Hand-over after the visit to a mineral filler plant

Two people per shift stack paper sacks by hand and no longer keep up. The customer wants an automatic bag palletizer that also feeds its own empty pallets and puts a sheet of PE film on each pallet before the first layer. Wrapping is done elsewhere.

**Goods**
- Sacks of 5 to 50 kg. They settle to 600 x 400 x 130 mm and arrive singly on a belt 3.0 m above the floor.
- 500 sacks an hour, two shifts.
- Block pallets 1,200 x 1,000 x 144 mm, 28 kg each. A full one carries sixty 25 kg sacks, 1,500 kg.
- No sack may overhang the pallet, because loads are stored side by side.
- At least 12 empty pallets per filling, by forklift. The forklift also fetches the full ones.
- Film rolls 1,300 mm wide, up to 260 mm in diameter, on a 76 mm core.

**Site**
- Floor area 9.5 x 7 m with our doors open, 5.0 m headroom, no pit.
- Everything comes in through a gate 3.5 m high and 3 m wide.
- The slab takes 7 t of machine, without goods.
- 400 V three-phase, 18 kW at most; air at 6 bar. Dusty hall: IP55.
- Stop functions to ISO 13849-1, PL d. Stair and platform for service to ISO 14122-3.
- The customer fences the empty-pallet end. We guard the rest, including the exit.

**Business**
- About 20 machines a year.
- Build cost below €120,000, or we lose to hand stacking with a lifting aid.
- Our own steel fabrication shop builds it. Its press brake takes 1,250 mm, and no mill of ours takes a long welded frame.

The designer's answer:

**Seven seconds a sack, five sacks a layer**

500 an hour leaves 7.2 s a sack. Five sacks of 600 x 400 fill 1,200 x 1,000 exactly: two lengthwise, three turned. Sixty make twelve layers, 1,704 mm high with the pallet. The load cases are a 50 kg sack in the air, a 250 kg layer, and 1,500 kg on the pallet.

**One gripper over a floor that opens**

A row pusher needs a sack turner, a row belt and the pusher itself. At 500 an hour that speed is wasted, and the cost aim rules it out. A robot arm could lay sacks straight on the stack, but nothing would then press the layer square, and overhang is forbidden. So one overhead gripper fetches, turns and lays each sack on two closed plates. Four squaring plates press the layer, then the floor plates part and it drops onto the stack.

The gripper could instead reach down to a fixed pallet. Its slide already stands about 4.4 m high when raised; another 1.9 m of stroke breaks the 5 m headroom. The pallet rises instead.

**Raising 1.5 tonnes without a pit**

Conveyor rollers at 600 mm leave room for the lift carriage above the floor. It travels 1,900 mm, which brings the pallet's top to 20 mm under the layer plates.

Load, pallet and carriage weigh about 1,870 kg, or 18.3 kN. The 2,700 Nm gearmotor on 25-tooth sprockets (radius 127 mm) gives 21.3 kN. Four 20B-1 chains hoist the corners. Drive and link chains are doubled, and one drive chain alone would carry 18.3 kN against a breaking load of 95 kN. Shared by both, that pull is centred 215 mm outside the bearing: 18.3 kN x 215 mm on a 70 mm shaft is 117 MPa at the bearing, and more at the nearest cross-pin hole, so the shafts are 42CrMo4. Whether they last isn't shown: torque, the hole's notch and fatigue must be worked out before release.

The carriage runs on combined rollers in S355 channels. The rear pair locates; the front channels are 6 mm wider, to absorb the error between two weldments.

**Moving a sack at 2 m/s**

- Bridge: 48 Nm on a 51 mm pulley radius gives 940 N. With sack it moves about 313 kg, so 3 m/s². Its longest trip, 1.8 m, takes 1.6 s.
- Trolley: 30 Nm gives 590 N for 173 kg, 3.4 m/s².
- Slide: 65 Nm on a 40 mm pinion radius gives 1,625 N against 123 kg, or 1,210 N.
- Turn: 40 Nm through a strain wave gear. The gripper hangs in a crossed-roller ring, so the gearbox carries no weight.

Two 100 x 150 x 4 beams make the bridge and sag under 0.1 mm. It runs on 25 mm profile rails, because two shifts mean some two million sacks a year. The right-hand blocks hang on a 4.8 mm steel leaf that gives sideways, so the rails need not be perfectly parallel.

**Combs that pass between rollers**

The sack waits on 60 mm rollers at 90 mm pitch. Seven 25 mm tines on each jaw enter the 30 mm gaps. A 63 mm air cylinder closes each jaw with 185 Nm. Half a 50 kg sack plus half the pad's 480 N, both at the tine tips 120 mm from the pivot, ask for 58 Nm. Check valves hold the jaws if air fails.

**Squaring and dropping the layer**

Friction under 250 kg is about 980 N at 0.4. Each squaring plate has 5.2 Nm on a 25 mm lead screw, 1,300 N before losses. The two layer plates share one belt with 85 Nm on a 51 mm pulley radius, 1,670 N before losses. If a single 40 x 40 x 3 rib took a plate's whole 125 kg, it would reach about 80 MPa and sag 6 mm, within the 20 mm gap.

**Empty pallets and their film**

Forks lift the stack off the lowest pallet. Fifteen pallets, carriage and forks weigh 602 kg, 5.9 kN; the drive gives 6.4 kN. The film roll lies on two rollers whose gap is 66 mm, so an empty 76 mm core cannot fall through. Two air clamps draw the film across the pallet, and a blade on a rodless cylinder cuts it.

**Plain sections, shims and slots**

At 20 a year no tooling pays. Frames are sawn box section and laser-cut plate, welded and painted. Folded posts would exceed the 1,250 mm brake. Hollow sections also keep the weight down. Rail pads cannot be milled on a long frame, so rails lie on peelable shims. Panes are routed polycarbonate; idlers, hub and pins are turned. Motors, linear guides, bearings, chains, cylinders and controls are bought.

**Cables and stopping**

The cabinet stands in the tower's rear bay. Gantry cables rise from the cabinet's top to a junction box on a rear post, then follow two cable chains to the trolley; floor ducts serve the magazine and film unit. Door locks, stop buttons and a muted light curtain brake the 400 V drives, remove their torque, open two contactors and dump the air.

**Putting it up and getting at it**

The tower is 4.0 m high and the gate 3.5 m, so it splits at 2,820 mm. The lower storey goes over the conveyors, the lift is lowered in, then chains, layer unit and the finished upper storey follow. Magazine, film unit, guards and stair come last. Four 20 mm pins lock the lift before anyone works below. With the chain off and its spacer out, a pallet roller slides sideways and lifts out between its neighbours.

**Check against the brief**

- 500 sacks an hour: to be tested. Travel, strokes and layer change add up to about 6 s, 600 an hour. That leaves 72 s per pallet for changing it, which is still to be timed.
- Sacks to 50 kg, load 1,500 kg: to be tested. The drives have the force, as worked out above; the structure needs a load test.
- No overhang: to be tested. The plates can press to 1,040 x 900.
- Infeed at 3.0 m: met.
- 12 pallets: met, 15. Twelve with carriage and forks weigh 518 kg, 5.1 kN against 6.4 kN. With fifteen, wet pallets would use up the thin drive margin, so fillings must be capped at twelve or the gearmotor made stronger.
- Full pallets by forklift: to be tested. They stop 310 mm short of the exit rails' end, so we must ask the customer how long the forks are.
- Film rolls and sheet: roll size met; laying to be tested.
- Floor 9.5 x 7 m: met, 8.3 x 6.3 m with doors open. Headroom: met, 4.48 m. No pit: met.
- Gate: met in height, with the magazine tallest at 3.09 m. In width the complete layer unit would have only 25 mm to spare, so its right squaring unit is screwed on inside the hall.
- 7 t: met. I planned 5.5 t; the pieces add up to about 6.3 t.
- 18 kW: to be measured. The motors' shaft ratings add up to 16.3 kW before losses, but they do not all run at full load together. Air at 6 bar: met, every cylinder is specified for it.
- IP55: geared motors and cabinet are rated for it; the whole is to be tested.
- PL d: laid out to category 3 for the 400 V drives and the air, to be validated; the 24 V pickup rollers are not yet in the stop circuit, which must cut their supply too before release. They draw 50 W, or 2.1 A; the contacts that switch it are still to be chosen and wired.
- Guards: missed in part. Tower and exit lane are guarded up to the light curtain. The 355 mm between the rear guard and the ring beam lie within reach of the platform, and must be closed before release. So must the gap over the tower's side guards: they are 2,265 mm high, and a hoist chain runs about 290 mm behind them, where ISO 13857 asks for 400 mm. The guards' frames end 185 mm above the floor, where an arm reaches a hoist chain's return sprocket about 290 mm behind, and the front sill leaves 110 mm. Both gaps must be closed before release; how the plates let floor duct, anchors and cables through is still to be worked out. Under the rear sill 110 mm can stay open, as the lift is 1.18 m behind it. The film unit relies on the customer's fence, and needs guards of our own before release; where they can stand beside the pallets, and a locked door for changing the roll, are still to be worked out. The bag infeed needs none: under its 110 mm drums the belt still runs 2.88 m above the floor, and 2.7 m is out of reach.
- ISO 14122-3: handrail at 1,107 mm and a 100 mm toe plate; to be inspected.
- Two shifts: life to be tested, and first worked out for chains, bearings and guides.
- €120,000: not costed, which must be done before release. One gripper, stock sections and bought drives serve it.

Weak spots still open:
- At the layer's outer places the open jaws must clear the squaring drives, so a sack falls about 240 mm. Paper sacks need a trial, and the layer plates a sum for the blow; if either fails, the squaring drives must move to let the jaws lower.
- The weldment sets the rack's mesh, and only the play in the screw holes of motor and rack, 0.8 mm each way, can correct it. The motor's plate needs a screwed seat with slots instead of its weld.
- Software must keep the lowered gripper off the squaring drives, and the open jaws out of the rear right corner. Those limits are still to be programmed and proved at low speed.

The gravest: the lift has no fall-arrest pawl; it relies on its several chains, and on one gearbox with one brake. People reach in under it to set the pins, so it needs a second brake on the rear lift shaft before release. The model doesn't have these changes yet: it still shows one lift brake, the open gaps in the guards, pickup rollers outside the stop circuit, the slide motor's plate welded on and a film unit without guards of its own.

The added brake and guards must keep within 9.5 x 7 m and the 0.7 t that is left. Sprockets fill both ends of the rear shaft, so room for a brake that holds the lift's 18.3 kN at 127 mm, 2,320 Nm, is still to be checked.

design.py (build123d, millimetres) builds the pieces and their assembly, and ends with product, the parts list, where each made piece names the folder of its shop programs. Part 1 of 8:

FILE: design.py
"""Bag palletizer with an overhead gripper: pallet magazine, film unit, two-storey tower and pallet conveyors.

The pallets flow along +X. The origin lies on the floor where the centre lines of tower and conveyor cross.
"""

import collections
import functools
import itertools
import math

from build123d import *


X, Y, Z = Vector(1, 0, 0), Vector(0, 1, 0), Vector(0, 0, 1)
SIDES = (-1, 1)
CUT = Mode.SUBTRACT

# Sheet and plate gauges
T1, T2, T3, T4, T5, T6, T8, T10, T13, T16 = 1.21, 1.9, 3.04, 3.42, 4.76, 6.35, 7.94, 9.53, 12.7, 15.88
PANE, PANE_SHOULDER = 5, 11

# ISO metric threads: coarse pitch, clearance hole, cap head diameter. Set screws, and screws on all that moves, go in with thread locker.
PITCH = {4: 0.7, 5: 0.8, 6: 1, 8: 1.25, 10: 1.5, 12: 1.75, 14: 2, 16: 2, 20: 2.5}
CLEAR = {4: 4.5, 5: 5.5, 6: 6.6, 8: 9, 10: 11, 12: 13.5, 14: 15.5, 16: 17.5, 20: 22}
HEAD = {4: 7, 5: 8.5, 6: 10, 8: 13, 10: 16, 12: 18, 14: 21, 16: 24}
RIVET_NUT = {6: (9, 14), 8: (11, 17), 10: (13, 21)}  # hole and length; they give thin walls a full thread
ANCHOR_HOLE = 18  # for M16 floor anchors
VENT = 6  # lets the air out of a closed tube while it is welded
SCREW_FLOAT = 4  # the travel in the slots of screws that stand far apart
EDGE_BREAK = 0.3  # the chamfer that is milled on cut edges which a hand meets, and is not drawn

STEEL, STRONG_STEEL, ALUMINIUM = "mild steel S235", "structural steel S355", "aluminium 6061-T6"
SHAFT_STEEL, ALLOY_STEEL, GROUND_BAR = "steel C45", "alloy steel 42CrMo4", "hardened shaft steel"
WHITE, YELLOW, GREY, DARK = "#e9e7e0 paint", "#f2d20f paint", "#9c9fa6 paint", "#3c3e42 paint"
MOTOR_GREY, MOTOR_BLUE, ZINC = "#2b2d31 paint", "#56647c paint", "zinc steel"


def box(w, h, wall):
    return dict(type="box", w=w, h=h, wall=wall, r=2 * wall)


def flat(w, h):
    return dict(type="rect", w=w, h=h)


def channel(w, h, wall):
    return dict(type="channel", w=w, h=h, wall=wall)


def round_bar(d):
    return dict(type="round", d=d)


def round_tube(d, wall):
    return dict(type="tube", d=d, wall=wall)


def grid(xs, ys, zs):
    """All points of a pattern; a single number stands for one row."""
    xs, ys, zs = (v if isinstance(v, (list, tuple)) else (v,) for v in (xs, ys, zs))
    return [Vector(x, y, z) for x in xs for y in ys for z in zs]


def both(offset, middle=0):
    return (middle - offset, middle + offset)


def row(count, pitch, middle=0):
    return [middle + pitch * (k - (count - 1) / 2) for k in range(count)]


def circle(count, diameter, z, start=0):
    return [Vector(diameter / 2, 0, z).rotate(Axis.Z, start + 360 * k / count) for k in range(count)]


# Goods
PALLET_L, PALLET_W, PALLET_H, BOARD = 1200, 1000, 144, 22
BAG_L, BAG_W, BAG_H, LAYERS, WAITING_PALLET_X, FULL_PALLET_X, GOODS_RUN = 600, 400, 130, 12, -2005, 2110, 400

# Tower. Its long members are tubes in place of folded sheet, as the brake is 1250 long
TOWER_X, FRONT_Y, REAR_Y, TOWER_TOP = 1130, -1720, 2200, 4000
POST_W, POST_D, UPPER_POST_D, UPRIGHT_D, FRAME_WALL = 200, 500, 300, 100, 6
INNER_X, POST_X = TOWER_X - POST_W, TOWER_X - POST_W / 2
FRONT_POST_Y, REAR_POST_Y, UPRIGHT_Y = FRONT_Y + POST_D / 2, REAR_Y - POST_D / 2, 670
RING_TOP, RING_H, TOP_BEAM_H = 2820, 200, 280
RING_Z, TOP_BEAM_Z = RING_TOP - RING_H / 2, TOWER_TOP - TOP_BEAM_H / 2
MIDDLE_Y = (FRONT_Y + REAR_Y) / 2
SILL_W, SILL_H, SILL_Z = 80, 70, 145
STOREY_BOLTS = grid(both(60), (100, 200), 0)
PANEL_Y, PANEL_Z = (660, 1760), (60, RING_TOP - RING_H)
PANEL_SCREW_Y, PANEL_SCREW_Z = (690, 1735), row(5, 580, 1300)
PANEL_FLOAT = 2  # the travel in the side panel's slots, which the screws' heads cover
PILLAR, EARTH_Z = 115, 300
UPPER_PANE_X, UPPER_PANE_Z = 965, row(3, 400, (RING_TOP + TOWER_TOP - TOP_BEAM_H) / 2)  # keeps a hand on the platform from the gantry
SIDE_PANE_Y, SIDE_PANE_Z = (1000, 1920), (2760, 3775)  # the same beside the platform
SIDE_PANE_SCREWS = grid(0, row(3, 310, 1350), (SIDE_PANE_Z[0] + 30, SIDE_PANE_Z[1] - 30))
SHAFT_COVER, SHAFT_COVER_Y, SHAFT_COVER_Z = channel(100, 30, 2), -1380, 2550

# Guards and doors. They close the tower, and the exit conveyor up to the light curtain; magazine, film unit and infeed need the site's fence.
GUARD_TUBE, GUARD_TOP, GUARD_BOTTOM, MOUTH_TOP = 30, 2265, 185, 935
GUARD_MIDDLE, MOUTH_MIDDLE = (GUARD_BOTTOM + GUARD_TOP) / 2, (MOUTH_TOP + GUARD_TOP) / 2
GUARD_FIXINGS, PANE_SCREWS, ACCESS_HOLE = row(3, 2 * (MOUTH_MIDDLE - GUARD_MIDDLE), GUARD_MIDDLE), row(4, 640, GUARD_MIDDLE), 16
NARROW_GUARD, WIDE_GUARD, MOUTH_GUARD = 380, 980, 1460
MOUTH_PANE_SCREWS = row(3, 590, MOUTH_MIDDLE)
DOOR_W, DOOR_BOTTOM, DOOR_TOP, DOOR_GAP, DOOR_SWING = 920, 190, 2220, 5, 110
DOOR_PANE_SCREWS, HINGE_Z, HINGE_SCREW_PITCH = (290, 1200, 2130), (500, 1900), 50
HINGE_X, HINGE_Y, HINGE_REACH = INNER_X - DOOR_GAP / 2, FRONT_Y - 9, (17.5, 22.5)
BUTTON_BOX_X, BUTTON_BOX_Z, LOCK_X, HANDLE_Z, CATCH_Z = 1000, 1400, 100, 1050, 2100
LOCK_Y, LOCK_SCREWS, TARGET_T = FRONT_Y + 60, 42, 10
CURTAIN_X, CURTAIN_POST_W, CURTAIN_POST_H, CURTAIN_SCREW_Z = 2760, 100, 2100, (630, 1900)
EXIT_GUARD, EXIT_GUARD_Y, CURTAIN_INSET = (CURTAIN_X - CURTAIN_POST_W / 2 - TOWER_X) / 2, (-820, 695), 15  # two on each side of the exit conveyor
CURTAIN_Y = (EXIT_GUARD_Y[0] - CURTAIN_INSET, EXIT_GUARD_Y[1] + CURTAIN_INSET)
MUTING_X, MUTING_Z = (2450, 2700), 930  # two eyes on the bags of the leaving pallet

# Combined rollers and the channel they run in
TRACK, FLOATING_TRACK = channel(83, 40, 10), channel(89, 40, 10)
ROLLER_REACH, TRACK_ROLLER_D, CHEEK_BAR, ROLLER_SHIM = 50, 62.5, 20, 2
BUFFER_D, BUFFER_H = 30, 25
BUFFER_GAP = TRACK_ROLLER_D / 2 + BUFFER_D / 2 + 0.1
SEAT_L, SEAT_W, SEAT_T, SEAT_GRIP, SEAT_AXIS = 40, 60, 30, 17, 17  # a buffer's seat; its screws' heads and the buffer's axis stand so far off the wall
SEAT_SCREWS, SEAT_BUFFER = grid(both(10), both(18), 0), Vector(SEAT_L / 2, 0, SEAT_AXIS)
SEAT_REACH = SEAT_L / 2 + BUFFER_H  # from a seat's middle to the far end of its buffer
SEAT_GAP = TRACK_ROLLER_D / 2 + SEAT_REACH + 0.25
BUMPER, BUMPER_SEAT, BUMPER_PAD, BUMPER_GAP = 80, 60, 15, 10  # cellular buffers, as long as they are thick, for gantry and end stop

# Pallet conveyors. The rollers stand a whole number of half links apart, so that both runs of their chain mesh.
ROLLER_TEETH, ROLLER_LINK = 11, 15.875  # ISO 606 10B-1
CONVEYOR_Y, ROLLER_TOP, ROLLER_D, ROLLER_PITCH, ZONE_ROLLERS = 580, 600, 80, 10.5 * ROLLER_LINK, 13
ROLLER_Z = ROLLER_TOP - ROLLER_D / 2
RAIL = channel(100, 50, 4)
RAIL_BOTTOM, RAIL_TOP = ROLLER_Z - 50, ROLLER_Z + 50
ZONE_X, ZONE_LENGTH = (-4090, -1960, 1960), 2120
INFEED_X, INFEED_LENGTH = (ZONE_X[0] + ZONE_X[1]) / 2, ZONE_X[1] - ZONE_X[0] + ZONE_LENGTH
LEG_INSET, LEG_Y, LEG_TIE_Z, SMALL_TUBE = 130, CONVEYOR_Y - 25, 400, 40
CRAWL_TIE_Z = 190  # a second tie between the last legs bars the way in under the light curtain
ZONE_CHAIN_Y, MOTOR_CHAIN_Y, KEEPER = -552, -512, flat(20, 10)
KEEPER_LENGTH, ZONE_KEEPERS, LIFT_KEEPERS, AXLE_SPACER = 660, 3, 2, 50
ZONE_KEEPER_SCREWS, LIFT_KEEPER_SCREWS = (row(2 * count, KEEPER_LENGTH / 2) for count in (ZONE_KEEPERS, LIFT_KEEPERS))
DRIVEN_ROLLER, MOTOR_DROP, MOTOR_PLATE_Y, MOTOR_SLOT = 7, 198, -492, ROLLER_LINK
GUIDE_X, GUIDE_LENGTH, GUIDE_Z, GUIDE_POST_PITCH = ZONE_X[0] - ROLLER_PITCH / 2, 1115, 770, 5 * ROLLER_PITCH
END_BEAM, END_BOLTS, END_STOP_Y, END_STOP_Z = box(60, 60, 3), grid(-25, 0, both(28)), 450, 670  # from the rails' end and middle
STOP_X, STOP_STROKE, STOP_BEARER_X, EYE_LEAD, EXIT_EYE_X = ZONE_X[1] + 1.5 * ROLLER_PITCH, 60, 55, 90, 2640
MOTOR_BEARER_X = ROLLER_PITCH / 2 + STOP_BEARER_X

LIFT_POSE, LIFT_STROKE = 1370, 1900
LIFT_BEAM_W, LIFT_BEAM_H, LIFT_FRAME_TOP = 100, 200, ROLLER_TOP - 190
LIFT_X = INNER_X - ROLLER_REACH - CHEEK_BAR
LIFT_BEAM_X, LIFT_BEAM_Y, LIFT_CROSS_Y = LIFT_X - LIFT_BEAM_W / 2, (-1330, 1020), (-1150, 670)
LIFT_GUIDE_Y, LIFT_GUIDE_Z, LIFT_ROLLER_Z = (-1270, UPRIGHT_Y), (30, 2530), (130, 530)
LIFT_ROLLERS, LIFT_DRIVEN_ROLLER, LIFT_ROLLER_PITCH, LIFT_RAIL_LENGTH, LIFT_STOP_X = 10, 5, 10 * ROLLER_LINK, 1700, 620
LIFT_SEAT_Z = (LIFT_ROLLER_Z[0] - SEAT_GAP, LIFT_ROLLER_Z[1] + LIFT_STROKE + SEAT_GAP)
SHAFT_D, SHAFT_Z, PILLOW_X, PILLOW_H, PILLOW_PAD, PACKER, ANCHOR_PAD = 70, 2480, 975, 79.4, 25, 12, 20
SHAFT_Y = (FRONT_Y + POST_D + PILLOW_PAD + PILLOW_H, UPRIGHT_Y + UPRIGHT_D / 2 + PILLOW_PAD + PACKER + PILLOW_H)
HOIST_TEETH, LINK_TEETH, RETURN_TEETH, HOIST_PITCH = 25, 17, 9, 31.75  # ISO 606 20B-1
HOIST_R, RETURN_R = (HOIST_PITCH / 2 / math.sin(math.pi / teeth) for teeth in (HOIST_TEETH, RETURN_TEETH))
# Each hoist chain is a loop: from its anchor over the hoist sprocket, down through the side beam, round a return sprocket and up to the beam again
ANCHOR_Y, RETURN_RUN_Y = ([y + side * round(HOIST_R) for y in SHAFT_Y] for side in (1, -1))
RETURN_Y, TAIL_Y = ([y + k * round(RETURN_R) for y in RETURN_RUN_Y] for k in (1, 2))
RETURN_Z, RETURN_W, RETURN_ARM, TAIL_LUG, ANCHOR_SET = 85, 50, flat(40, 20), 45, 24
CHAIN_X, TWIN_PITCH, TWIN_HUB, SHAFT_END, CHAIN_HOLE = 1190, 54, 90, 1238, 65  # drive and link chains are twins; either of a pair holds the lift
HOIST_HUB_D, HOIST_HUB_L, CROSS_PIN_D, CROSS_PIN_Z = 120, 68, 16, 42
LIFT_MOTOR_Y, LIFT_MOTOR_Z, LIFT_SPACER_Y, LIFT_SPACER = SHAFT_Y[1] + 713, 2170, 1880, 120
LIFT_SPACER_H, SPACER_BRACE_END, BASE_LEG = 400, REAR_Y - 50, box(100, 50, 3)
LIFT_PLATE_SCREWS = grid(0, both(50, LIFT_SPACER_Y - LIFT_MOTOR_Y), both(155))
DRIVE_CHAIN = Vector(0, LIFT_MOTOR_Y - SHAFT_Y[1], LIFT_MOTOR_Z - SHAFT_Z)
COVER_R, COVER_PILLARS, COVER_RIM, MOTOR_RIM, CHAIN_TAKE_UP = 195, (220, 480), flat(3, 110), 185, 36
COVER_LENGTH = round(DRIVE_CHAIN.length) - MOTOR_RIM - 2
JACK_Y, JACK_X = LIFT_SPACER_Y + 130, 50  # the bolt that draws the drive chains taut
LINK_PILLAR_Y, LINK_PILLAR_Z = row(3, 900, -150), 2660
LINK_COVER_Y, LINK_COVER_Z = (SHAFT_Y[0] - 130, SHAFT_Y[1] + 130), (SHAFT_Z - 115, 2720)
SERVICE_PIN_D, SERVICE_PIN_Z, PIN_HOLDER_Z, PIN_HOLDER_Y, PIN_HOLDER_REACH, PIN_HOLDER_T = 20, (850, 1300, 1750), 1100, -1420, 35, 15

# Toothed belts: AT10 x 32 on pulleys of 32 teeth
PULLEY_D, PULLEY_W, PULLEY_TURN, BELT_W, BELT_T, BELT_OFFSET = 100, 44, 320, 32, 2, 55
BELT_PITCH, BELT_TOOTH = 10, 2.5
CLAMP_L, CLAMP_W, CLAMP_T, LAYER_SEAT_T = 200, 65, 15, 12
CLAMP_SCREWS = grid(row(4, 50), both(23), 0)
IDLER_BEARING = (20, 47, 20.6)  # ISO 15, 3204
IDLER_JOURNAL, IDLER_SEAT = IDLER_BEARING[0] - 0.01, IDLER_BEARING[1] - 0.02  # g6; N7 against a shoulder, pressed in with retaining compound
BELT_SQUEEZE, PAD, TAKE_UP_W, TAKE_UP_SLOT, TAKE_UP_WEB = 0.2, 20, 110, 60, 9
T_NUT = dict(foot=22, neck=13.7, foot_h=8, h=16)  # DIN 508, M12 for a slot of 14
TAKE_UP_SCREWS = grid(both(40), both(40), 0)

# Layer plates and their frame
TRACK_Z, TRACK_HALF, LAYER_STROKE, LAYER_DEPTH, LAYER_ROLLER_Y = 2685, 1450, 700, 720, (BUFFER_GAP, 660)
RIB_Y, LAYER_CLAMP_Y = (21, 360, 700), 120
DECK_TOP = TRACK_Z + SMALL_TUBE / 2 + T4
LAYER_BEAM_W, LAYER_BEAM_H, LAYER_BEAM_X, LAYER_BEAM_Y = 200, 50, 980, 910
LAYER_FRAME_TOP = RING_TOP + LAYER_BEAM_H
LAYER_SCREW_Y = LAYER_BEAM_Y + 60
LAYER_BELT_X, LAYER_PULLEY_Y, LAYER_BELT_Z = 821, 1110, RING_TOP - BELT_OFFSET

# Squaring units; their own Y runs outward from the plate's face
SQUARE_X, SQUARE_Y, SQUARE_STROKE, SQUARE_LENGTH, SQUARE_H = 720, 650, 200, 880, 125
SQUARE_BOTTOM, SQUARE_BASE_Y, SQUARE_BASE_TOP = DECK_TOP + 5, 260, LAYER_FRAME_TOP + T10
SQUARE_BASE_SCREWS = grid(both(110), both(70), 0)
ROD_D, ROD_X, ROD_Z, ROD_Y, BUSH_L, BUSH_PITCH = 25, 180, SQUARE_BASE_TOP + 26, (145, 575), 67, 120
BUSH_Y = ROD_Y[1] - BUFFER_H - SQUARE_STROKE - (BUSH_PITCH + BUSH_L) / 2  # each rod has two bushings; the yoke's buffers meet the outer ones
EAR, EAR_Z = flat(10, 80), ROD_Z - 24  # set back from the plate, and the plate kept low, to leave room for the opening jaws
BUSHES, BUSH_SCREWS = grid(both(ROD_X), both(BUSH_PITCH / 2, BUSH_Y), 0), grid(both(27), both(25), 0)
SCREW_Z, SCREW_LEAD, WORM_PLATE_Y, NUT_PCD, YOKE_BUFFER_X = SQUARE_BASE_TOP + 55, 25, 350, 51, ROD_X - 29

# Bag infeed and pickup rollers
PICKUP_X, PICKUP_Y, PICKUP_TOP, PICKUP_HALF = -600, 1320, 3000, 260
PICKUP_ROLLERS, PICKUP_D, TINE_PITCH, BEARER = 8, 60, 90, 50
DRUM_X, DRUM_D, BAG_BELT_T, BEARER_END = (-1540, -1035), 110, 3, -250
DRUM_Z, PICKUP_Z = PICKUP_TOP - BAG_BELT_T - DRUM_D / 2, PICKUP_TOP - PICKUP_D / 2
HOOD_PLACES = ((-1010, 840, LAYER_FRAME_TOP), (1010, -1150, RING_TOP + T13))
STAND_SCREWS, STAND_H, HOOD_PILLAR_Y = grid(both(45), 0, 0), (150, 230), both(190)

BRIDGE_RANGE, TROLLEY_POSE, TROLLEY_REACH, SLIDE_RANGE, LAYING_DROP = (-480, PICKUP_Y), -280, 600, (-380, 20), -180
BRIDGE_RAIL_Z, BRIDGE_RAIL_Y, BRIDGE_RAIL_LENGTH, BRIDGE_BLOCK_Y, RAIL_PAD, RAIL_SHIM = 3790, 420, 2560, 270, 12, 1
RAIL_PITCH = 120  # the rails have a hole every 60; only those with a screw are drawn
BRIDGE_RAIL_SCREWS, TROLLEY_RAIL_SCREWS = row(22, RAIL_PITCH), row(14, RAIL_PITCH)
SLIDE_RAIL_SCREWS = row(3, 120, -150) + row(3, 120, 150)
GUIDE_25 = dict(w=23, h=22, height=40, block_w=48, block_l=84, screws=(35, 35), thread=6, deep=8, seat=13)
GUIDE_20 = dict(w=20, h=17.5, height=30, block_w=44, block_l=78, screws=(36, 32), thread=5, deep=6, seat=9)
BRIDGE_RAIL_X = INNER_X - RAIL_PAD - RAIL_SHIM
BLOCK_X = BRIDGE_RAIL_X - GUIDE_25["height"]
BRIDGE_ENDS = (T13 - BLOCK_X, BLOCK_X - T5 - T8 - T13)  # the end plates' inner faces; the right one hangs on a leaf, which floats by 2 across the rails
LEAF_SCREWS = grid(0, both(30), both(22))
BRIDGE_BEAM_Y, BRIDGE_BEAM_W, BRIDGE_BEAM_H, BRIDGE_TOP = 380, 100, 150, 3830
BRIDGE_HALF = BRIDGE_BEAM_Y + BRIDGE_BEAM_W / 2
BRIDGE_BUMPER_X, BRIDGE_STOP_Z, BRIDGE_STOP, TROLLEY_BUMPER_Y, STRIKER_HALF = 850, 3762, box(140, 80, 5), 160, 168
BRIDGE_BELT_X, BRIDGE_BELT_Z, CROSS_SHAFT_Y, BRIDGE_IDLER_Y = INNER_X - PAD - BELT_OFFSET, BRIDGE_TOP + CLAMP_T + BELT_T + PULLEY_D / 2, 1870, -1295
CROSS_SHAFT_D, BRIDGE_MOTOR_X, MIDDLE_BEARING_X, SLEEVE = 40, -620, 800, round_tube(18, 3)
RISER_Y, RISER_TOP, CHAIN_D, BRIDGE_LOOP_Y = 380, 4400, 50, -150
TROUGH_Y, TROLLEY_CHAIN_Z, TROLLEY_LOOP_X = -BRIDGE_BEAM_Y - BRIDGE_BEAM_W / 2 - 55, (BRIDGE_TOP + 12, 4085), 600
TROLLEY_RAIL_LENGTH, TROLLEY_BLOCK_X, TROLLEY_PULLEY_X, TROLLEY_BELT_Z = 1600, 100, 790, 3755
TROLLEY_RAIL_Z = BRIDGE_TOP + RAIL_PAD + RAIL_SHIM
TROLLEY_Z = TROLLEY_RAIL_Z + GUIDE_25["height"]
TROLLEY_BELT_Y = -BRIDGE_BEAM_Y + BRIDGE_BEAM_W / 2 + PAD + BELT_OFFSET
TROLLEY_PLATE_Y = TROLLEY_BELT_Y + 38  # the belt's clamp passes the tips of the motor's screws
SLIDE_W, SLIDE_TOP, SLIDE_RAIL_X, SLIDE_RAIL_Z, SLIDE_RAIL_LENGTH, SLIDE_BLOCK_Z = 120, 4380, 32, 4040, 610, (3800, 3920)
UPRIGHT_PLATE_Y, RACK_PLATE_Y = -SLIDE_W / 2 - GUIDE_20["height"], 100
PINION_D, PINION_X, PINION_Z, RACK_X, RACK_Z, RACK_SCREW_Z = 80, 82, 3955, 29, (3910, 4370), row(6, 60, 4200)
# The slide's stops: its lower seats' buffers meet two tongues of the trolley plate from below, its upper seats land on buffers that stand on them
SLIDE_STOP_GAP, TONGUE_X, TONGUE_W = 1, SLIDE_W / 2 + 4, 70
TONGUE_BUFFERS = grid(both(TONGUE_X + BUFFER_D / 2), both(17), T10)
SLIDE_SEAT_Z = (TROLLEY_Z - SLIDE_RANGE[1] - SLIDE_STOP_GAP - SEAT_REACH, TROLLEY_Z + T10 - SLIDE_RANGE[0] + SLIDE_STOP_GAP + SEAT_REACH)

# Turning unit and gripper; flange to ISO 9409-1-100-6-M8
FLANGE_Z, FLANGE_PCD, HUB_H, HUB_SEAT, RING_W, RING_SPACER = 3630, 100, 35, 10, 15, 12
RING_BORE, RING_D, INNER_PCD, OUTER_PCD = 55, 120, 65, 105  # crossed-roller ring RU85
SLIDE_FOOT_Z = FLANGE_Z + HUB_H + RING_W + RING_SPACER
JAW_X, JAW_PILLOW_H, JAW_SHAFT_D, JAW_BEARING_Y, ARM_Y, JAW_OPEN = 225, 36.5, 25, 220, 155, 40
JAW_Z = FLANGE_Z - T10 - JAW_PILLOW_H
COMB_TOP, COMB_H, TINES, TINE_D, TINE_X, TINE_Z, TINE_TIP = 3370, 40, 7, 25, 255, 3115, 105
JAW_STROKE, CYLINDER_Y, CYLINDER_SHUT, EYE_W = 80, 80, 334, 20
CRANK = JAW_STROKE / 2 / math.sin(math.radians(JAW_OPEN / 2))  # the cylinder's own ends stop the jaw, open and shut
CRANK_PIN = Vector(JAW_X - CRANK * math.sin(math.radians(JAW_OPEN / 2)), 0, JAW_Z - CRANK * math.cos(math.radians(JAW_OPEN / 2)))
ANCHOR_PIN, CRANK_Y = CRANK_PIN - X * CYLINDER_SHUT, CYLINDER_Y + EYE_W / 2 + 0.25
PAD_STROKE, PAD_Z, PAD_SCREWS, PAD_CYLINDER_SCREWS = 150, 3360, grid(both(20), 0, 0), grid(both(20), 0, (3480, 3560))

# Pallet magazine; its own X runs from its centre line
MAGAZINE_X, MAST_X, MAST_Y, MAST_W, MAST_D, MAST_TOP = -4370, 520, 700, 100, 200, 2020
BASE_Y, BASE_TOP, BASE_H = (-400, 1500), 230, 120
STACK_POST_X, STACK_POST_W, STACK_POST_Z, STACK_TIE_Z = 540, 80, (640, 3090), 2900
SIDE_POST_X, SIDE_POST_Y, SIDE_POST_W, SIDE_POST_Z, SIDE_ARM_Z = 650, -20, 60, (1050, 2930), (1250, 2790)
ARCH_Z, HEAD_BEAM_H, MAGAZINE_STROKE, FORK_STROKE = (2045, 2140, 2180), 60, 340, 1130
CARRIAGE_X = MAST_X - MAST_W / 2 - ROLLER_REACH
CARRIAGE_Z, CARRIAGE_D, CARRIAGE_ROLLER_Z, MAST_GUIDE_Z = (960, 1680), 160, (1010, 1630), (590, 1750)
COVER_W, COVER_H, COVER_SCREW_Z, COVER_TILT, COVER_MIDDLE = 880, 525, both(175), 8, Vector(0, 568, 1432)
FORK_X, FORK_Y, FORK_TOP, FORK_TRACK_Y, FORK_TRACK_Z, SLED_ROLLER_Y = 330, (-460, 940), 1042, (620, 2110), 1095, (660, 900)
SLED_Y, FORK_TIE_Z, FORK_TIE_Y, CARRIAGE_TIE = 780, 1200, (650, 2050), 60
MAGAZINE_TEETH, MAGAZINE_CHAIN_Y, MAGAZINE_SHAFT_Z = 11, 860, 2110
MAGAZINE_R = HOIST_PITCH / 2 / math.sin(math.pi / MAGAZINE_TEETH)
MAGAZINE_PLATE_X, CHAIN_LUG, SHOE, SHOE_R, MAGAZINE_LOOP_Z = 30, 30, flat(5, 50), 76, 1280
# The carriage's three stops: forks out of the lowest pallet, forks into the next one, stack lifted
MAGAZINE_SWITCH_Z = (CARRIAGE_ROLLER_Z[0] - MAGAZINE_STROKE, CARRIAGE_ROLLER_Z[0] - MAGAZINE_STROKE + PALLET_H, CARRIAGE_ROLLER_Z[1])
MAGAZINE_SEAT_Z = CARRIAGE_ROLLER_Z[1] + SEAT_GAP

# Film unit; its own X runs from its centre line
FILM_X, CHEEK_X, FILM_LEG_Y, FILM_LEG_W, FILM_LEG_Z, FILM_TIE_Z, LEVELLING_ROD = -2390, 832, -1310, 80, (140, 815), 345, 170
CHEEK_OUTLINE = ((-1350, 600), (-1130, 600), (-1010, 790), (-570, 810), (-570, 970), (-100, 970), (-100, 1110), (-980, 1110), (-1020, 1150), (-1350, 1150))
CHEEK_BOLTS = grid(0, both(18, FILM_LEG_Y), (650, 760))
CHEEK_HOLES = grid(0, (-1180, -1080), 760)
FILM_Y, FILM_Z, FILM_SHIFT, FILM_D, FILM_LENGTH, FILM_CORE = -1180, 1232, 30, 260, 1300, 76
CRADLE_D, CRADLE_Y = 70, both(68, FILM_Y)  # the gap between the rollers is narrower than the roll's core
CRADLE_Z = FILM_Z - math.sqrt(((FILM_D + CRADLE_D) / 2) ** 2 - (CRADLE_Y[1] - FILM_Y) ** 2)
CRADLE_BEAM_TOP, ROLL_GUIDE_X, ROLL_GUIDE_SCREWS = CRADLE_Z - 65, both(FILM_LENGTH / 2 + 2, FILM_SHIFT), (35, 65)
NIP_Y, NIP_Z, NIP_D, NIP_HALF, NIP_SHAFT_D = -900, 985, 80, 770, 25
BRAKE_Y, BRAKE_Z, STOP_BUTTON = CRADLE_Y[1] + 24, CRADLE_Z - 15, Vector(40 - CHEEK_X, -1292, 1085)
ARM_W, ARM_H, ARM_TOP, FILM_ARM_Y, PULLER_Y, PULLER_RANGE = 60, 50, 1110, (-800, 800), 80, (-730, 570)
FILM_ARM_X, FILM_GRIPPER_X, FILM_JAW_STROKE = CHEEK_X - ARM_W / 2, 450, 20
CUTTER_Y, CUTTER_Z, CUTTER_STROKE = -780, 920, 1400
FILM_TABLE_Y, FILM_TABLE_Z, NIP_SQUEEZE = CUTTER_Y - 47, NIP_Z + NIP_D / 2 - 13, 0.4
FILM_LOOP_Z, FILM_LOOP_R, FILM_CABLE_Z = 780, 40, 760  # the grippers' hose loops hang over the pallets; the motor's cable passes under the cheek

# Stair and platform behind the tower
STAIR_X, STAIR_Y, STAIR_HALF, RISERS, RISE, GOING = -1140, 3200, 350, 9, 200, 230
STAIR_ANGLE = math.degrees(math.atan2(RISE, GOING))
PLATFORM_X, PLATFORM_Z, PLATFORM_L, PLATFORM_W = (RISERS - 1) * GOING, RISERS * RISE, 900, 1240
PLATFORM_Y, HANDRAIL_D, HANDRAIL_H = STAIR_HALF + T6 - PLATFORM_W / 2, 33.7, 1000
PLATFORM_RAIL_H = (560, 1090)  # knee rail and handrail, to ISO 14122-3

# Control cabinet in the rear bay; its own Y runs from the back wall to the door
CABINET_X, CABINET_Y, CABINET_W, CABINET_D, CABINET_H, CHASSIS_Y = -490, 1715, 800, 400, 2000, 30
CHASSIS_SCREWS, CABINET_LEAF, CABINET_HINGE_X, CABINET_HINGE_Z = grid(both(330), 0, (260, 1900)), 20, 364, (450, 1750)
CABINET_FACE = CABINET_D + CABINET_LEAF
FILTER_D, FILTER_PLACES, FILTER_SCREWS = 170, grid(180, 0, (560, 1780)), grid(both(88), 0, both(88))
DEVICES = {  # width, height, depth; places across; height on the chassis
    "isolator": ((90, 110, 100), (-280,), 1780), "contactor": ((55, 90, 110), (-180, -110), 1780), "breakers": ((324, 90, 80), (100,), 1780), "supply breaker": ((54, 90, 80), (300,), 1780),
    "supply": ((100, 125, 150), (-260,), 1580), "plc": ((280, 125, 130), (-50,), 1580), "safety": ((90, 110, 120), (190,), 1580),
    "servo": ((70, 280, 220), row(4, 90, -140), 1290), "hoist": ((140, 280, 210), (190,), 1290),
    "inverter": ((68, 150, 160), row(6, 95), (980, 760)), "resistor": ((140, 150, 90), row(4, 165), 560),
    "terminals": ((560, 60, 50), (0,), 390),
}
JUNCTION_BOX, JUNCTION_Y, JUNCTION_Z = (430, 150, 340), REAR_Y - UPPER_POST_D + 75, 3450
AIR_UNIT_Y, AIR_UNIT_Z, OPERATOR_Z = 1430, 1500, 1600
GROMMET, GROMMET_D = Vector(0, AIR_UNIT_Y + 160, AIR_UNIT_Z + 350), 40
CABINET_SLOT_Y, MANIFOLD_Y, MANIFOLD_Z, MANIFOLD_SCREWS = 320, (1080, 1220), 1400, 135
DUCT, DUCT_X, DUCT_Y, DUCT_LENGTH, CROSSING_Z = channel(280, 40, 2), (-2850, 750), 1040, 3600, 95

# Gearmotors: half the housing, its depth, motor diameter and length, half the bolt square, thread, shaft diameter and length
CONVEYOR_GEAR = dict(half=75, depth=130, d=140, length=270, bolts=62, thread=8, shaft=25, out=54)
LIFT_GEAR = dict(half=150, depth=270, d=230, length=430, bolts=120, thread=16, shaft=SHAFT_D, out=120)
LAYER_GEAR = dict(half=80, depth=170, d=150, length=300, bolts=60, thread=8, shaft=25, out=T13 + BELT_OFFSET + PULLEY_W / 2)
WORM_GEAR = dict(half=50, depth=120, d=110, length=210, bolts=36, thread=6, shaft=NIP_SHAFT_D, offset=63)
MAGAZINE_GEAR = dict(half=90, depth=170, d=150, length=300, bolts=65, thread=10, shaft=35, out=80)
BRIDGE_GEAR = dict(half=70, depth=140, d=126, length=250, bolts=52, thread=8, shaft=CROSS_SHAFT_D)
TROLLEY_GEAR = dict(half=60, depth=110, d=86, length=210, bolts=50, thread=8, shaft=25, out=T10 + TROLLEY_PLATE_Y - TROLLEY_BELT_Y + PULLEY_W / 2)
SLIDE_GEAR = dict(TROLLEY_GEAR, out=T13 + RACK_PLATE_Y - SLIDE_W / 2 - 2)
TURN_GEAR = dict(half=45, depth=70, d=60, length=140, bolts=37, thread=6, shaft=16, out=T13 + RING_SPACER + RING_W + 25)
GEAR_FLANGE, COLLAR, SLIT_HUB, HUB_GRUB, MAGAZINE_GRUB = 12, 14, 22, 18, 27

# Housed bearings: bore, centre height, length, width, foot, half the bolt pitch, thread (UCP, UCF)
LIFT_PILLOW = dict(d=SHAFT_D, h=PILLOW_H, length=266, w=72, foot=27, bolts=105, thread=20)
JAW_PILLOW = dict(d=JAW_SHAFT_D, h=JAW_PILLOW_H, length=140, w=38, foot=15, bolts=52.5, thread=10)
CROSS_FLANGE = dict(d=CROSS_SHAFT_D, size=130, w=48, foot=15, bolts=51, thread=14)
NIP_FLANGE = dict(d=NIP_SHAFT_D, size=95, w=35, foot=13, bolts=35, thread=10)

# Rodless cylinders: barrel, slider height, length, place of the slider along it, half the screw pitch, thread
FORK_RODLESS = dict(w=60, lift=30, length=1440, at=SLED_Y - sum(FORK_TIE_Y) / 2, ends=700, thread=8)
PULLER_RODLESS = dict(w=40, lift=20, length=1580, at=PULLER_Y - sum(FILM_ARM_Y) / 2, ends=778, thread=6)
CUTTER_RODLESS = dict(w=40, lift=20, length=1620, at=-CUTTER_STROKE / 2, thread=6)
CUTTER_SCREWS = (*both(15, -750), *both(15, 750))  # from below, as the film arms lie over the cylinder's ends


# ---------------------------------------------------------------- Features that the pieces are built from

PLANES = {"X": Plane.YZ, "Y": Plane.ZX, "Z": Plane.XY}
FEATURES = []  # the stock, holes and threads of the piece that is being built
PIECES = {}


def block(x, y, z, mode=Mode.ADD):
    """A box; each side is a (from, to) pair, or a size about the origin."""
    spans = [v if isinstance(v, tuple) else both(v / 2) for v in (x, y, z)]
    with Locations(Vector(*(sum(s) / 2 for s in spans))):
        Box(*(abs(b - a) for a, b in spans), mode=mode)


def rod(starts, way, d, length, mode=Mode.ADD):
    """A cylinder from each start along way."""
    with Locations(*(Plane(p, z_dir=way) for p in (starts if isinstance(starts, list) else [starts]))):
        Cylinder(d / 2, length, align=(Align.CENTER, Align.CENTER, Align.MIN), mode=mode)


def drill(points, way, d, depth, **more):
    """Plain holes from the points on a face."""
    rod(list(points), way, d, depth, CUT)
    FEATURES.extend(dict(kind="hole", at=Vector(p), way=way, d=d, depth=depth, **more) for p in points)


def tap(points, way, d, depth, blind=False, pitch=None):
    """Tapped holes; a blind one is drilled three pitches deeper."""
    pitch = pitch or PITCH[d]
    drill(points, way, d, depth, pitch=pitch, blind=blind)
    if blind:
        core = round(d - pitch, 1)
        rod(list(points), way, core, depth + 3 * pitch, CUT)
        with Locations(*(Plane(Vector(p) + way * (depth + 3 * pitch), z_dir=way) for p in points)):
            Cone(core / 2, 0, 0.3 * core, align=(Align.CENTER, Align.CENTER, Align.MIN), mode=CUT)


def nut_holes(points, way, d, wall):
    """Holes in a thin wall for rivet nuts of that thread."""
    drill(points, way, RIVET_NUT[d][0], wall, nut=d)


def slots(plane, centres, d, travel, depth, angle=0):
    """Slots through a plate that lies on the plane; the screws' centres move by travel."""
    with BuildSketch(plane) as holes, Locations(*centres):
        SlotCenterToCenter(travel, d, rotation=angle)
    extrude(holes.sketch, depth, dir=plane.z_dir, mode=CUT)


def male_thread(start, way, d, length, pitch=None):
    rod(start, way, d, length)
    FEATURES.append(dict(kind="stud", at=Vector(start), way=way, d=d, depth=length, pitch=pitch or PITCH[d]))


def port(points, way):
    """Where cables or hoses leave a bought unit."""
    FEATURES.extend(dict(kind="port", at=Vector(p), way=way) for p in points)


def grub_hole(bore, outside, z):
    """The tapped hole for a set screw, on the -X side of a hub about Z."""
    tap([(-outside / 2, 0, z)], X, 8, (outside - bore) / 2 + 1)


def hub_screws(bore, zs, thread=8):
    return grid(bore / 2 + 1.125 * thread, 1.5 * thread, zs)


def slit_hub(bore, z, screws, thread=8):
    """A hub about Z that a screw across its slit draws shut on the shaft."""
    outside, seats = bore + 5 * thread, hub_screws(bore, screws, thread)
    rod((0, 0, z[0]), Z, outside, z[1] - z[0])
    rod((0, 0, z[0]), Z, bore, z[1] - z[0], CUT)
    block((0, outside), 2, z, CUT)
    block((seats[0].X - HEAD[thread] / 2 - 1, outside), (seats[0].Y, outside), z, CUT)
    drill(seats, -Y, CLEAR[thread], seats[0].Y)
    tap([Vector(p.X, -1, p.Z) for p in seats], -Y, thread, 3.5 * thread)


def cross_section(section, plane):
    w, h, wall = section.get("w"), section.get("h"), section.get("wall")
    with BuildSketch(plane) as sketch:
        if section["type"] == "box":
            RectangleRounded(w, h, section["r"])
            RectangleRounded(w - 2 * wall, h - 2 * wall, section["r"] - wall, mode=CUT)
        elif section["type"] == "channel":
            Rectangle(w, h, align=(Align.CENTER, Align.MIN))
            with Locations((0, wall)):
                Rectangle(w - 2 * wall, h, align=(Align.CENTER, Align.MIN), mode=CUT)
        elif section["type"] == "rect":
            Rectangle(w, h)
        else:
            Circle(section["d"] / 2)
            if wall:
                Circle(section["d"] / 2 - wall, mode=CUT)
    return sketch.sketch


def stock(section, axis, length):
    """A sawn length along an axis: (from, to), or a size about the origin. The section's w lies along the next axis."""
    start, end = length if isinstance(length, tuple) else both(length / 2)
    extrude(cross_section(section, PLANES[axis].offset(start)), end - start, dir=PLANES[axis].z_dir)
    FEATURES.append(dict(kind="stock", section=section, axis=axis, start=start, end=end))


def sheet(plane, thickness, corners, radius=0):
    """A flat plate on a plane, through its corners or as (width, height) about the origin."""
    with BuildSketch(plane) as outline:
        if isinstance(corners[0], tuple):
            Polygon(*corners, align=None)
        else:
            Rectangle(*corners)
        if radius:
            fillet(outline.vertices(), radius)
    extrude(outline.sketch, thickness, dir=plane.z_dir)


def rectangle(u, v):
    return ((u[0], v[0]), (u[1], v[0]), (u[1], v[1]), (u[0], v[1]))


def tray(length, width, height, thickness):
    """Sheet folded to a U along X: the web lies on z = 0, the legs stand up; the inner radius is one thickness."""
    with BuildSketch(Plane.YZ) as profile:
        with Locations((0, height)):
            RectangleRounded(width, 2 * height, 2 * thickness)
            RectangleRounded(width - 2 * thickness, 2 * (height - thickness), thickness, mode=CUT)
        split(bisect_by=Plane.XZ.offset(-height), keep=Keep.TOP)
    extrude(profile.sketch, length / 2, both=True)
    FEATURES.append(dict(kind="tray", length=length, width=width, height=height, thickness=thickness))


def bent(points, section, radius):
    """A tube or flat bar bent through points that lie in one plane; the section's w lies in that plane."""
    with BuildLine() as path:
        FilletPolyline(*points, radius=radius)
    heading, onward = (Vector(points[k + 1]) - Vector(points[k]) for k in (0, 1))
    sweep(cross_section(section, Plane(points[0], x_dir=heading.cross(onward).cross(heading), z_dir=heading)), path.wire())
    FEATURES.append(dict(kind="bent", points=[Vector(p) for p in points], section=section, radius=radius))


def hoop(section, radius, legs):
    """Flat bar under z = 0, rolled to a U about Z with that outer radius; its legs run along +X."""
    with BuildSketch() as band:
        for r, mode in ((radius, Mode.ADD), (radius - section["w"], CUT)):
            with Locations((legs + radius, 0)):
                SlotCenterToCenter(2 * (legs + radius), 2 * r, mode=mode)
        split(bisect_by=Plane.YZ.offset(legs), keep=Keep.BOTTOM)
    extrude(band.sketch, -section["h"])
    FEATURES.append(dict(kind="hoop", section=section, radius=radius, legs=legs))


def turned(*profile):
    """A round piece about Z, from its half section as (diameter, z)."""
    with BuildSketch(Plane.XZ) as half:
        Polygon(*((d / 2, z) for d, z in profile), align=None)
    revolve(half.sketch, Axis.Z)
    FEATURES.append(dict(kind="turned", profile=profile))


def toothed(teeth, root, tip, z):
    """A wheel about Z with tapered teeth, between the heights z."""
    corners = [Vector(r, 0).rotate(Axis.Z, 360 / teeth * (k + f)) for k in range(teeth) for r, f in ((root, -0.3), (tip, -0.1), (tip, 0.1), (root, 0.3))]
    sheet(Plane.XY.offset(z[0]), z[1] - z[0], [(p.X, p.Y) for p in corners])


def loop(centres, radius, thickness, width, mode=Mode.ADD):
    """A closed band round two wheels on the X axis, whose shafts lie along Z."""
    with BuildSketch() as band:
        SlotCenterToCenter(centres, 2 * (radius + thickness))
        SlotCenterToCenter(centres, 2 * radius, mode=CUT)
    extrude(band.sketch, width / 2, both=True, mode=mode)


def listed(make, name=None, **entry):
    make.piece = name or make.__name__.removeprefix("make_").replace("_", " ").capitalize()
    PIECES[make.piece] = entry
    return make


def made(material, finish):
    return lambda make: listed(make, folder=make.__name__.removeprefix("make_"), material=material, finish=finish)


def bought(name, grams, finish="steel", material="steel", **more):
    return lambda make: listed(make, bought=name, grams=grams, finish=finish, material=material, **more)


@functools.cache
def built(make):
    """A piece, and the features that it was built from."""
    FEATURES.clear()
    return make(), list(FEATURES)


# ---------------------------------------------------------------- Standard parts and bought units

def hex_socket(top, across, depth):
    with BuildSketch(Plane.XY.offset(top)) as socket:
        RegularPolygon(across / 2, 6, major_radius=False)
    extrude(socket.sketch, -depth, mode=CUT)


@functools.cache
def screw(d, length):
    def make_screw():
        with BuildPart() as part:
            turned((0, -length), (d - 1.2, -length), (d, 0.6 - length), (d, 0), (HEAD[d], 0), (HEAD[d], 0.9 * d), (HEAD[d] - 0.18 * d, d), (0, d))
            hex_socket(d, round(0.8 * d), 0.55 * d)
        return part.part
    return listed(make_screw, f"Screw M{d}x{length}", bought=f"ISO4762 M{d}x{length}", finish=ZINC)


@functools.cache
def button_screw(length):
    def make_button_screw():
        with BuildPart() as part:
            turned((0, -length), (4.8, -length), (6, 0.6 - length), (6, 0), (10.5, 0), (10.5, 0.5), (9.5, 1.3), (4.6, 3.3), (0, 3.3))
            hex_socket(3.3, 3.5, 2)
        return part.part
    return listed(make_button_screw, f"Button screw M6x{length}", bought=f"ISO7380 M6x{length}", finish=ZINC)


def hexagon(across, height):
    sheet(Plane.XY, height, [(p.X, p.Y) for p in circle(6, across / math.cos(math.pi / 6), 0)])


HEXAGONS = {6: (10, 4, 5.2), 8: (13, 5.3, 6.8), 10: (16, 6.4, 8.4), 20: (30, 12.5, 18)}  # across flats, height of a bolt's head, of a nut


@functools.cache
def bolt(d, length):
    """A hexagon head, for the places that only a spanner reaches once the machine stands."""
    def make_bolt():
        with BuildPart() as part:
            hexagon(*HEXAGONS[d][:2])
            turned((0, -length), (d - 1.2, -length), (d, 0.6 - length), (d, 0), (0, 0))
        return part.part
    return listed(make_bolt, f"Bolt M{d}x{length}", bought=f"ISO4017 M{d}x{length}", finish=ZINC)


@functools.cache
def nut(d):
    def make_nut():
        with BuildPart() as part:
            hexagon(*HEXAGONS[d][::2])
            rod((0, 0, 0), Z, d, HEXAGONS[d][2], CUT)
        return part.part
    return listed(make_nut, f"Nut M{d}", bought=f"ISO4032 M{d}", finish=ZINC)


def make_thin_nut():
    with BuildPart() as part:
        hexagon(HEXAGONS[20][0], 10)
        rod((0, 0, 0), Z, 20, 10, CUT)
    return part.part


listed(make_thin_nut, bought="ISO4035 M20", finish=ZINC)


@functools.cache
def lock_nut(d):
    def make_lock_nut():
        across, _, height = HEXAGONS[d]
        with BuildPart() as part:
            hexagon(across, height)
            rod((0, 0, 0), Z, d, height, CUT)
            turned((d, height), (0.94 * across, height), (0.94 * across, height + 0.18 * d), (0.8 * across, height + 0.3 * d), (d, height + 0.3 * d))
        return part.part
    return listed(make_lock_nut, f"Lock nut M{d}", bought=f"ISO7040 M{d}", finish=ZINC)


@functools.cache
def rivet_nut(d):
    """Lies flush in its hole; the bulge that setting folds behind the wall is left out"""
    outside, length = RIVET_NUT[d]

    def make_rivet_nut():
        with BuildPart() as part:
            turned((d + 1, 0), (outside, 0), (outside, 0.5 - length), (outside - 1, -length), (d, -length), (d, -d), (d + 1, -d))
            tap([Z * -d], -Z, d, length - d)
        return part.part
    return listed(make_rivet_nut, f"Rivet nut M{d}", bought=f"blind rivet nut M{d}, knurled, with small countersunk head", grams=round(0.08 * d * d), finish=ZINC, material="steel")


def make_set_screw():
    with BuildPart() as grub:
        turned((0, -10), (6.8, -10), (8, -9.4), (8, 0), (0, 0))
        hex_socket(0, 4, 4)
    return grub.part


listed(make_set_screw, bought="ISO4026 M8x10")


def motor(plane, d, length, servo):
    """A motor along the plane's normal; its terminal box or plugs face the plane's X, or with servo="rear" its plugs face away from the shaft."""
    with Locations(plane):
        if servo:
            block(d, d, (0, 0.8 * length))
            rod((0, 0, 0), Z, 0.9 * d, length)
        if servo == "rear":
            rod(grid(0, both(d / 4), length), Z, 22, 20)
        elif servo:
            rod(grid(0, both(d / 5), 0.7 * length), X, 24, d / 2 + 20)
        else:
            rod((0, 0, 0), Z, 0.84 * d, length)
            rod(grid(0, 0, 0), Z, d, 0.06 * length)
            rod((0, 0, 0.68 * length), Z, d, 0.32 * length)
            with Locations((0, 0, 0.37 * length)), PolarLocations(0.44 * d, 14):
                Box(0.1 * d, 0.03 * d, 0.62 * length)
            block((0, 0.72 * d), 0.6 * d, (0.15 * length, 0.5 * length))
    if servo == "rear":
        port(map(plane.from_local_coords, grid(0, both(d / 4), length + 20)), plane.z_dir)
    else:
        port(map(plane.from_local_coords, grid(d / 2 + 20, both(d / 5), 0.7 * length) if servo else grid(0.72 * d, 0, both(20, 0.3 * length))), plane.x_dir)


def gear_bolts(gear, z=0):
    return grid(both(gear["bolts"]), both(gear["bolts"]), z)


def gear_bore(gear):
    """The room for the output shaft, which its bearing holds both ways."""
    d = gear["shaft"] + (0 if "out" in gear else 16)
    rod((0, 0, 0), -Z, d + 0.1, 40 if "out" in gear else gear["depth"], CUT)
    rod((0, 0, -19.95), -Z, d + 8.1, 10.1, CUT)


def angle_gearmotor(gear, servo=False, terminals=-Z):
    """Gearbox under its flange face z = 0, with the motor along +Y."""
    half, depth, offset = gear["half"], gear["depth"], gear.get("offset", 0)
    with BuildPart() as case:
        sheet(Plane.XY.offset(-depth), depth, rectangle((-half, max(half, offset + 0.7 * half)), both(half)), 8)
        motor(Plane((offset, half, -depth / 2), x_dir=terminals, z_dir=Y), gear["d"], gear["length"], servo)
        gear_bore(gear)
        tap(gear_bolts(gear), -Z, gear["thread"], 2.5 * gear["thread"])
    return case.part


def inline_gearmotor(gear, servo=False):
    """Gearbox and motor in line under a flange, whose face is z = 0."""
    with BuildPart() as case:
        sheet(Plane.XY.offset(-GEAR_FLANGE), GEAR_FLANGE, (2 * gear["half"], 2 * gear["half"]), 6)
        rod((0, 0, 0), -Z, 1.7 * gear["half"], gear["depth"])
        motor(Plane((0, 0, -gear["depth"]), x_dir=X, z_dir=-Z), gear["d"], gear["length"], servo)
        gear_bore(gear)
        drill(gear_bolts(gear), -Z, CLEAR[gear["thread"]], GEAR_FLANGE)
    return case.part


def key_size(d):
    """Width of the DIN 6885 key for a shaft, and its height over the shaft."""
    return (5, 2) if d <= 17 else (8, 3) if d <= 30 else (10, 3) if d <= 38 else (20, 4.5)

def gear_output(gear, key=0):
    """A solid shaft with a key of that length, or a hollow shaft with its clamping hub."""
    d = gear["shaft"]
    with BuildPart() as shaft:
        if "out" in gear:
            turned((0, -39), (d, -39), (d, -30), (d + 8, -30), (d + 8, -20), (d, -20), (d, gear["out"] - 1), (d - 2, gear["out"]), (0, gear["out"]))
        else:
            turned((d, -gear["depth"] - 1), (d + 16, -gear["depth"] - 1), (d + 16, -30), (d + 24, -30), (d + 24, -20), (d + 16, -20), (d + 16, -1), (d, -1))
            slit_hub(d, (-gear["depth"] - SLIT_HUB, -gear["depth"] - 1), -gear["depth"] - SLIT_HUB / 2)
        if key:
            block((0, d / 2 + key_size(d)[1]), key_size(d)[0], (gear["out"] - key - 2, gear["out"] - 2))
    return shaft.part


def keyed_bore(d, z):
    rod((0, 0, z[0]), Z, d, z[1] - z[0], CUT)
    block((0, d / 2 + key_size(d)[1] + 0.3), key_size(d)[0], z, CUT)


def linear_rail(size, length, screws):
    """A profile rail along X, standing on z = 0."""
    with BuildPart() as rail:
        block(length, size["w"], (0, size["h"]))
        for side in SIDES:
            block(length, (side * (size["w"] / 2 - 2.5), side * size["w"]), (size["h"] - 10, size["h"] - 5), CUT)
        drill(grid(screws, 0, 0), Z, CLEAR[size["thread"]], size["h"])
        rod(grid(screws, 0, size["seat"]), Z, HEAD[size["thread"]] + 1, size["h"], CUT)
    return rail.part


def block_screws(size, z=0):
    return grid(*(row(2, pitch) for pitch in size["screws"]), z)


def linear_block(size):
    with BuildPart() as slider:
        block(size["block_l"] - 22, size["block_w"], (5, size["height"]))
        block(size["block_l"], size["block_w"] - 2, (5, size["height"] - 2))
        block(size["block_l"], size["w"] + 0.1, (0, size["h"] + 0.05), CUT)
        for side in SIDES:
            block(size["block_l"], (side * (size["w"] / 2 - 2.45), side * (size["w"] / 2 + 1)), (size["h"] - 9.95, size["h"] - 5.05))
        tap(block_screws(size, size["height"]), -Z, size["thread"], size["deep"])
    return slider.part


def bearing_ring(d, w, grow=0, mode=Mode.ADD):
    """The inner ring of a housed bearing about Z, or with grow the room for it."""
    rod((0, 0, -w / 2), Z, 1.3 * d + 2 * grow, w, mode)
    rod((0, 0, -w / 6 - grow), Z, 1.6 * d + 2 * grow, w / 3 + 2 * grow, mode)


def bearing_insert(size):
    with BuildPart() as ring:
        d, w = size["d"], size["w"]
        bearing_ring(d, w - 4)
        rod((0, 0, 0), Z, 1.3 * d, w / 2 + 1)
        rod((0, 0, w / 2 + 1), Z, d + 20, COLLAR - 1)
        rod((0, 0, -w), Z, d, 2 * w + COLLAR, CUT)
        grub_hole(d, d + 20, (w + COLLAR) / 2)
    return ring.part


def housed_room(size):
    bearing_ring(size["d"], size["w"] - 4, 0.05, CUT)
    rod((0, 0, -size["w"]), Z, 1.3 * size["d"] + 0.1, 2 * size["w"], CUT)


def pillow_block(size):
    """A pillow block about Z, with its foot toward -Y."""
    with BuildPart() as housing:
        block(size["length"], (-size["h"], size["foot"] - size["h"]), size["w"])
        block(1.5 * size["h"], (-size["h"], 0), 0.7 * size["w"])
        rod((0, 0, -0.35 * size["w"]), Z, 2 * size["h"] - 4, 0.7 * size["w"])
        housed_room(size)
        drill(grid(both(size["bolts"]), -size["h"], 0), Y, CLEAR[size["thread"]], size["foot"])
    return housing.part


def flange_block(size):
    """A square flange bearing about Z, with its foot toward -Z."""
    with BuildPart() as housing:
        sheet(Plane.XY.offset(-size["w"] / 2), size["foot"], (size["size"], size["size"]), 12)
        rod((0, 0, -size["w"] / 2), Z, 0.78 * size["size"], size["w"] - 6)
        housed_room(size)
        drill(gear_bolts(size, -size["w"] / 2), Z, CLEAR[size["thread"]], size["foot"])
    return housing.part


def roller_axle(half, shell_half, d=20, thread=10, stator=0, short=0):
    """The fixed axle of a roller about Z, with the inner rings of its bearings, and the stator of a motor roller; its end at -Z may be short."""
    with BuildPart() as axle:
        rod((0, 0, short - half), Z, d, 2 * half - short)
        rod(grid(0, 0, both(shell_half - 12, -5)), Z, d + 10, 10)
        tap([Z * (short - half)], Z, thread, 2.2 * thread)
        tap([Z * half], -Z, thread, 2.2 * thread)
        if stator:
            rod((0, 0, 40), Z, stator, 170)
            port([(0, d / 2, (half + shell_half) / 2)], Y)
    return axle.part


def roller_shell(outside, half, d=20):
    """The tube of a roller about Z, with its bearing cups."""
    turned((d + 0.1, -half), (outside, -half), (outside, half), (d + 0.1, half), (d + 0.1, half - 24), (outside - 6, half - 24), (outside - 6, 24 - half), (d + 0.1, 24 - half))
    rod(grid(0, 0, both(half - 12, -5.05)), Z, d + 10.1, 10.1, CUT)


def plain_roller(outside, half, d=20):
    with BuildPart() as shell:
        roller_shell(outside, half, d)
    return shell.part


def sprocket(teeth, pitch, z=0):
    """Teeth between two shoulders that carry the chain's plates."""
    r = pitch / 2 / math.sin(math.pi / teeth)
    toothed(teeth, r - 0.32 * pitch, r + 0.3 * pitch, both(0.28 * pitch, z))
    rod((0, 0, z - 0.55 * pitch), Z, 2 * shoulder(teeth, pitch), 1.1 * pitch)


def shoulder(teeth, pitch):
    return round(pitch / 2 / math.sin(math.pi / teeth) - 0.45 * pitch)


def chain(centres, teeth, pitch):
    """A closed roller chain; its links are drawn as one band"""
    with BuildPart() as band:
        loop(centres, shoulder(teeth, pitch), 0.9 * pitch, 1.05 * pitch)
        loop(centres, shoulder(teeth, pitch) - 1, 0.8 * pitch + 1, 0.62 * pitch, CUT)
    return band.part


def toothed_belt(centres):
    """Sold by the metre; its two ends meet in a toothed clamp. Only its back is drawn, as one band"""
    with BuildPart() as belt:
        loop(centres, PULLEY_D / 2, BELT_T, BELT_W)
    return belt.part


def toothed_pulley():
    rod((0, 0, -PULLEY_W / 2), Z, PULLEY_D, PULLEY_W)
    with PolarLocations(PULLEY_D / 2, 32):
        Box(5, 5, PULLEY_W, mode=CUT)
    rod(grid(0, 0, both(PULLEY_W / 2 - 2, -2)), Z, PULLEY_D + 10, 4)

def rodless_barrel(size, taps=()):
    """A rodless cylinder along Y, standing on z = 0, with a foot at each end or with tapped holes in its end caps."""
    w = size["w"]
    with BuildPart() as barrel:
        block(w, size["length"] - 70, (0, w))
        block(w / 2, size["length"] - 110, (w - 14, w - 6), CUT)
        block(w / 4, size["length"] - 110, (w - 14, w), CUT)
        if taps:
            tap(grid(0, taps, 0), Z, size["thread"], 15)
        else:
            block(w, size["length"], (0, 10))
            drill(rodless_feet(size, 10), -Z, CLEAR[size["thread"]], 10)
        port(grid(w / 2, (size["length"] / 2 - 50, size["length"] / 2 - 80), w / 2), X)
    return barrel.part


def rodless_feet(size, z):
    return grid(both(size["w"] / 4), both(size["ends"]), z)


def slider_screws(size, z):
    return grid(0, both(25, size["at"]), z)


def rodless_slider(size):
    w, y = size["w"], both(50, size["at"])
    with BuildPart() as slider:
        block(w, y, (w + 0.05, w + size["lift"]))
        block(w / 4 - 0.1, y, (w - 10, w + 1))
        block(w / 2 - 0.1, y, (w - 13.95, w - 6.05))
        tap(slider_screws(size, w + size["lift"]), -Z, size["thread"], 16)
    return slider.part


@bought("combined roller 62.5 mm, sealed, with M16 stud", 650)
def make_track_roller():
    with BuildPart() as roller:
        web = ROLLER_REACH - TRACK["wall"] - 0.25
        turned((0, ROLLER_SHIM), (40, ROLLER_SHIM), (40, 12), (TRACK_ROLLER_D - 3, 12), (TRACK_ROLLER_D, 13.5), (TRACK_ROLLER_D, 34), (TRACK_ROLLER_D - 3, 35.5), (24, 35.5),
               (20, web), (0, web))
        male_thread((0, 0, ROLLER_SHIM), -Z, 16, 19 + ROLLER_SHIM)
    return roller.part


@bought("pack of shim washers 17 x 40, 0.5 mm each", 16)
def make_roller_shim():
    """Four as drawn; none to eight are fitted, until the roller's tip has its play against the channel's web"""
    with BuildPart() as shim:
        turned((17, 0), (40, 0), (40, ROLLER_SHIM), (17, ROLLER_SHIM))
    return shim.part


@bought("rubber buffer 30 x 25 with M8 stud, 70 Shore A", 35, "black rubber", "rubber")
def make_buffer():
    with BuildPart() as buffer:
        turned((0, 0), (BUFFER_D, 0), (BUFFER_D, BUFFER_H - 2), (BUFFER_D - 4, BUFFER_H), (0, BUFFER_H))
        male_thread((0, 0, 0), -Z, 8, 9)
    return buffer.part


@made(STEEL, ZINC)
def make_buffer_seat():
    """Screwed to a guide or to the slide, with its own X along the travel, it backs a buffer that is met end on"""
    with BuildPart() as seat:
        stock(flat(SEAT_L, SEAT_W), "Z", (0, SEAT_T))
        heads = [p + Z * SEAT_T for p in SEAT_SCREWS]
        drill(heads, -Z, CLEAR[6], SEAT_T)
        drill(heads, -Z, HEAD[6] + 1, SEAT_T - SEAT_GRIP, flat=True)
        tap([SEAT_BUFFER], -X, 8, 12, blind=True)
    return seat.part


@bought("cellular polyurethane buffer 80 x 80 with M12 stud, 700 J in 60 mm", 400, "black rubber", "rubber")
def make_bumper():
    with BuildPart() as bumper:
        turned((0, 0), (BUMPER, 0), (BUMPER, BUMPER - 10), (BUMPER - 14, BUMPER), (0, BUMPER))
        male_thread((0, 0, 0), -Z, 12, 12)
    return bumper.part


def barrel_sensor(wall):
    """Its lock nut sets the face just short of the wall's far side."""
    with BuildPart() as sensor:
        male_thread((0, 0, 0), -Z, 12, wall - 0.5, 1)
        hexagon(17, 4)
        rod((0, 0, 0), Z, 12, 40)
        port([Z * 40], Z)
    return sensor.part


@bought("inductive proximity switch M12 x 1, 24 V, with M12 plug", 30, "brass")
def make_proximity_switch():
    return barrel_sensor(TRACK["wall"])


@bought("diffuse photo eye M12 x 1, 24 V, with M12 plug", 30, "blue plastic")
def make_photo_eye():
    return barrel_sensor(6)


@bought(f"hexagon pillar M6 x {PILLAR}, male and female", 120, ZINC)
def make_pillar():
    with BuildPart() as pillar:
        hexagon(13, PILLAR)
        male_thread((0, 0, 0), -Z, 6, 14)
        tap([Z * PILLAR], -Z, 6, 15)
    return pillar.part


EARTH_BOSS = 12


@made(STEEL, WHITE)
def make_earth_boss():
    """Each frame that stands on the floor with a motor has an earth wire of its own"""
    with BuildPart() as boss:
        stock(flat(25, 25), "Z", (0, EARTH_BOSS))
        tap([Z * EARTH_BOSS], -Z, 8, EARTH_BOSS)
    return boss.part


@bought("earth screw M8 with toothed washer and ring terminal", 18, "brass")
def make_earth_screw():
    with BuildPart() as earth:
        hexagon(13, 9)
        rod((0, 0, 0), Z, 18, 3)
        male_thread((0, 0, 0), -Z, 8, 10)
        port([Z * 9], Z)
    return earth.part


# ---------------------------------------------------------------- Tower

@made(STEEL, WHITE)
def make_post_foot():
    with BuildPart() as foot:
        sheet(Plane.XY, T16, (POST_W + 50, POST_D + 100), 10)
        drill(grid(both(80), both(POST_D / 2 + 25), 0), Z, ANCHOR_HOLE, T16)
    return foot.part
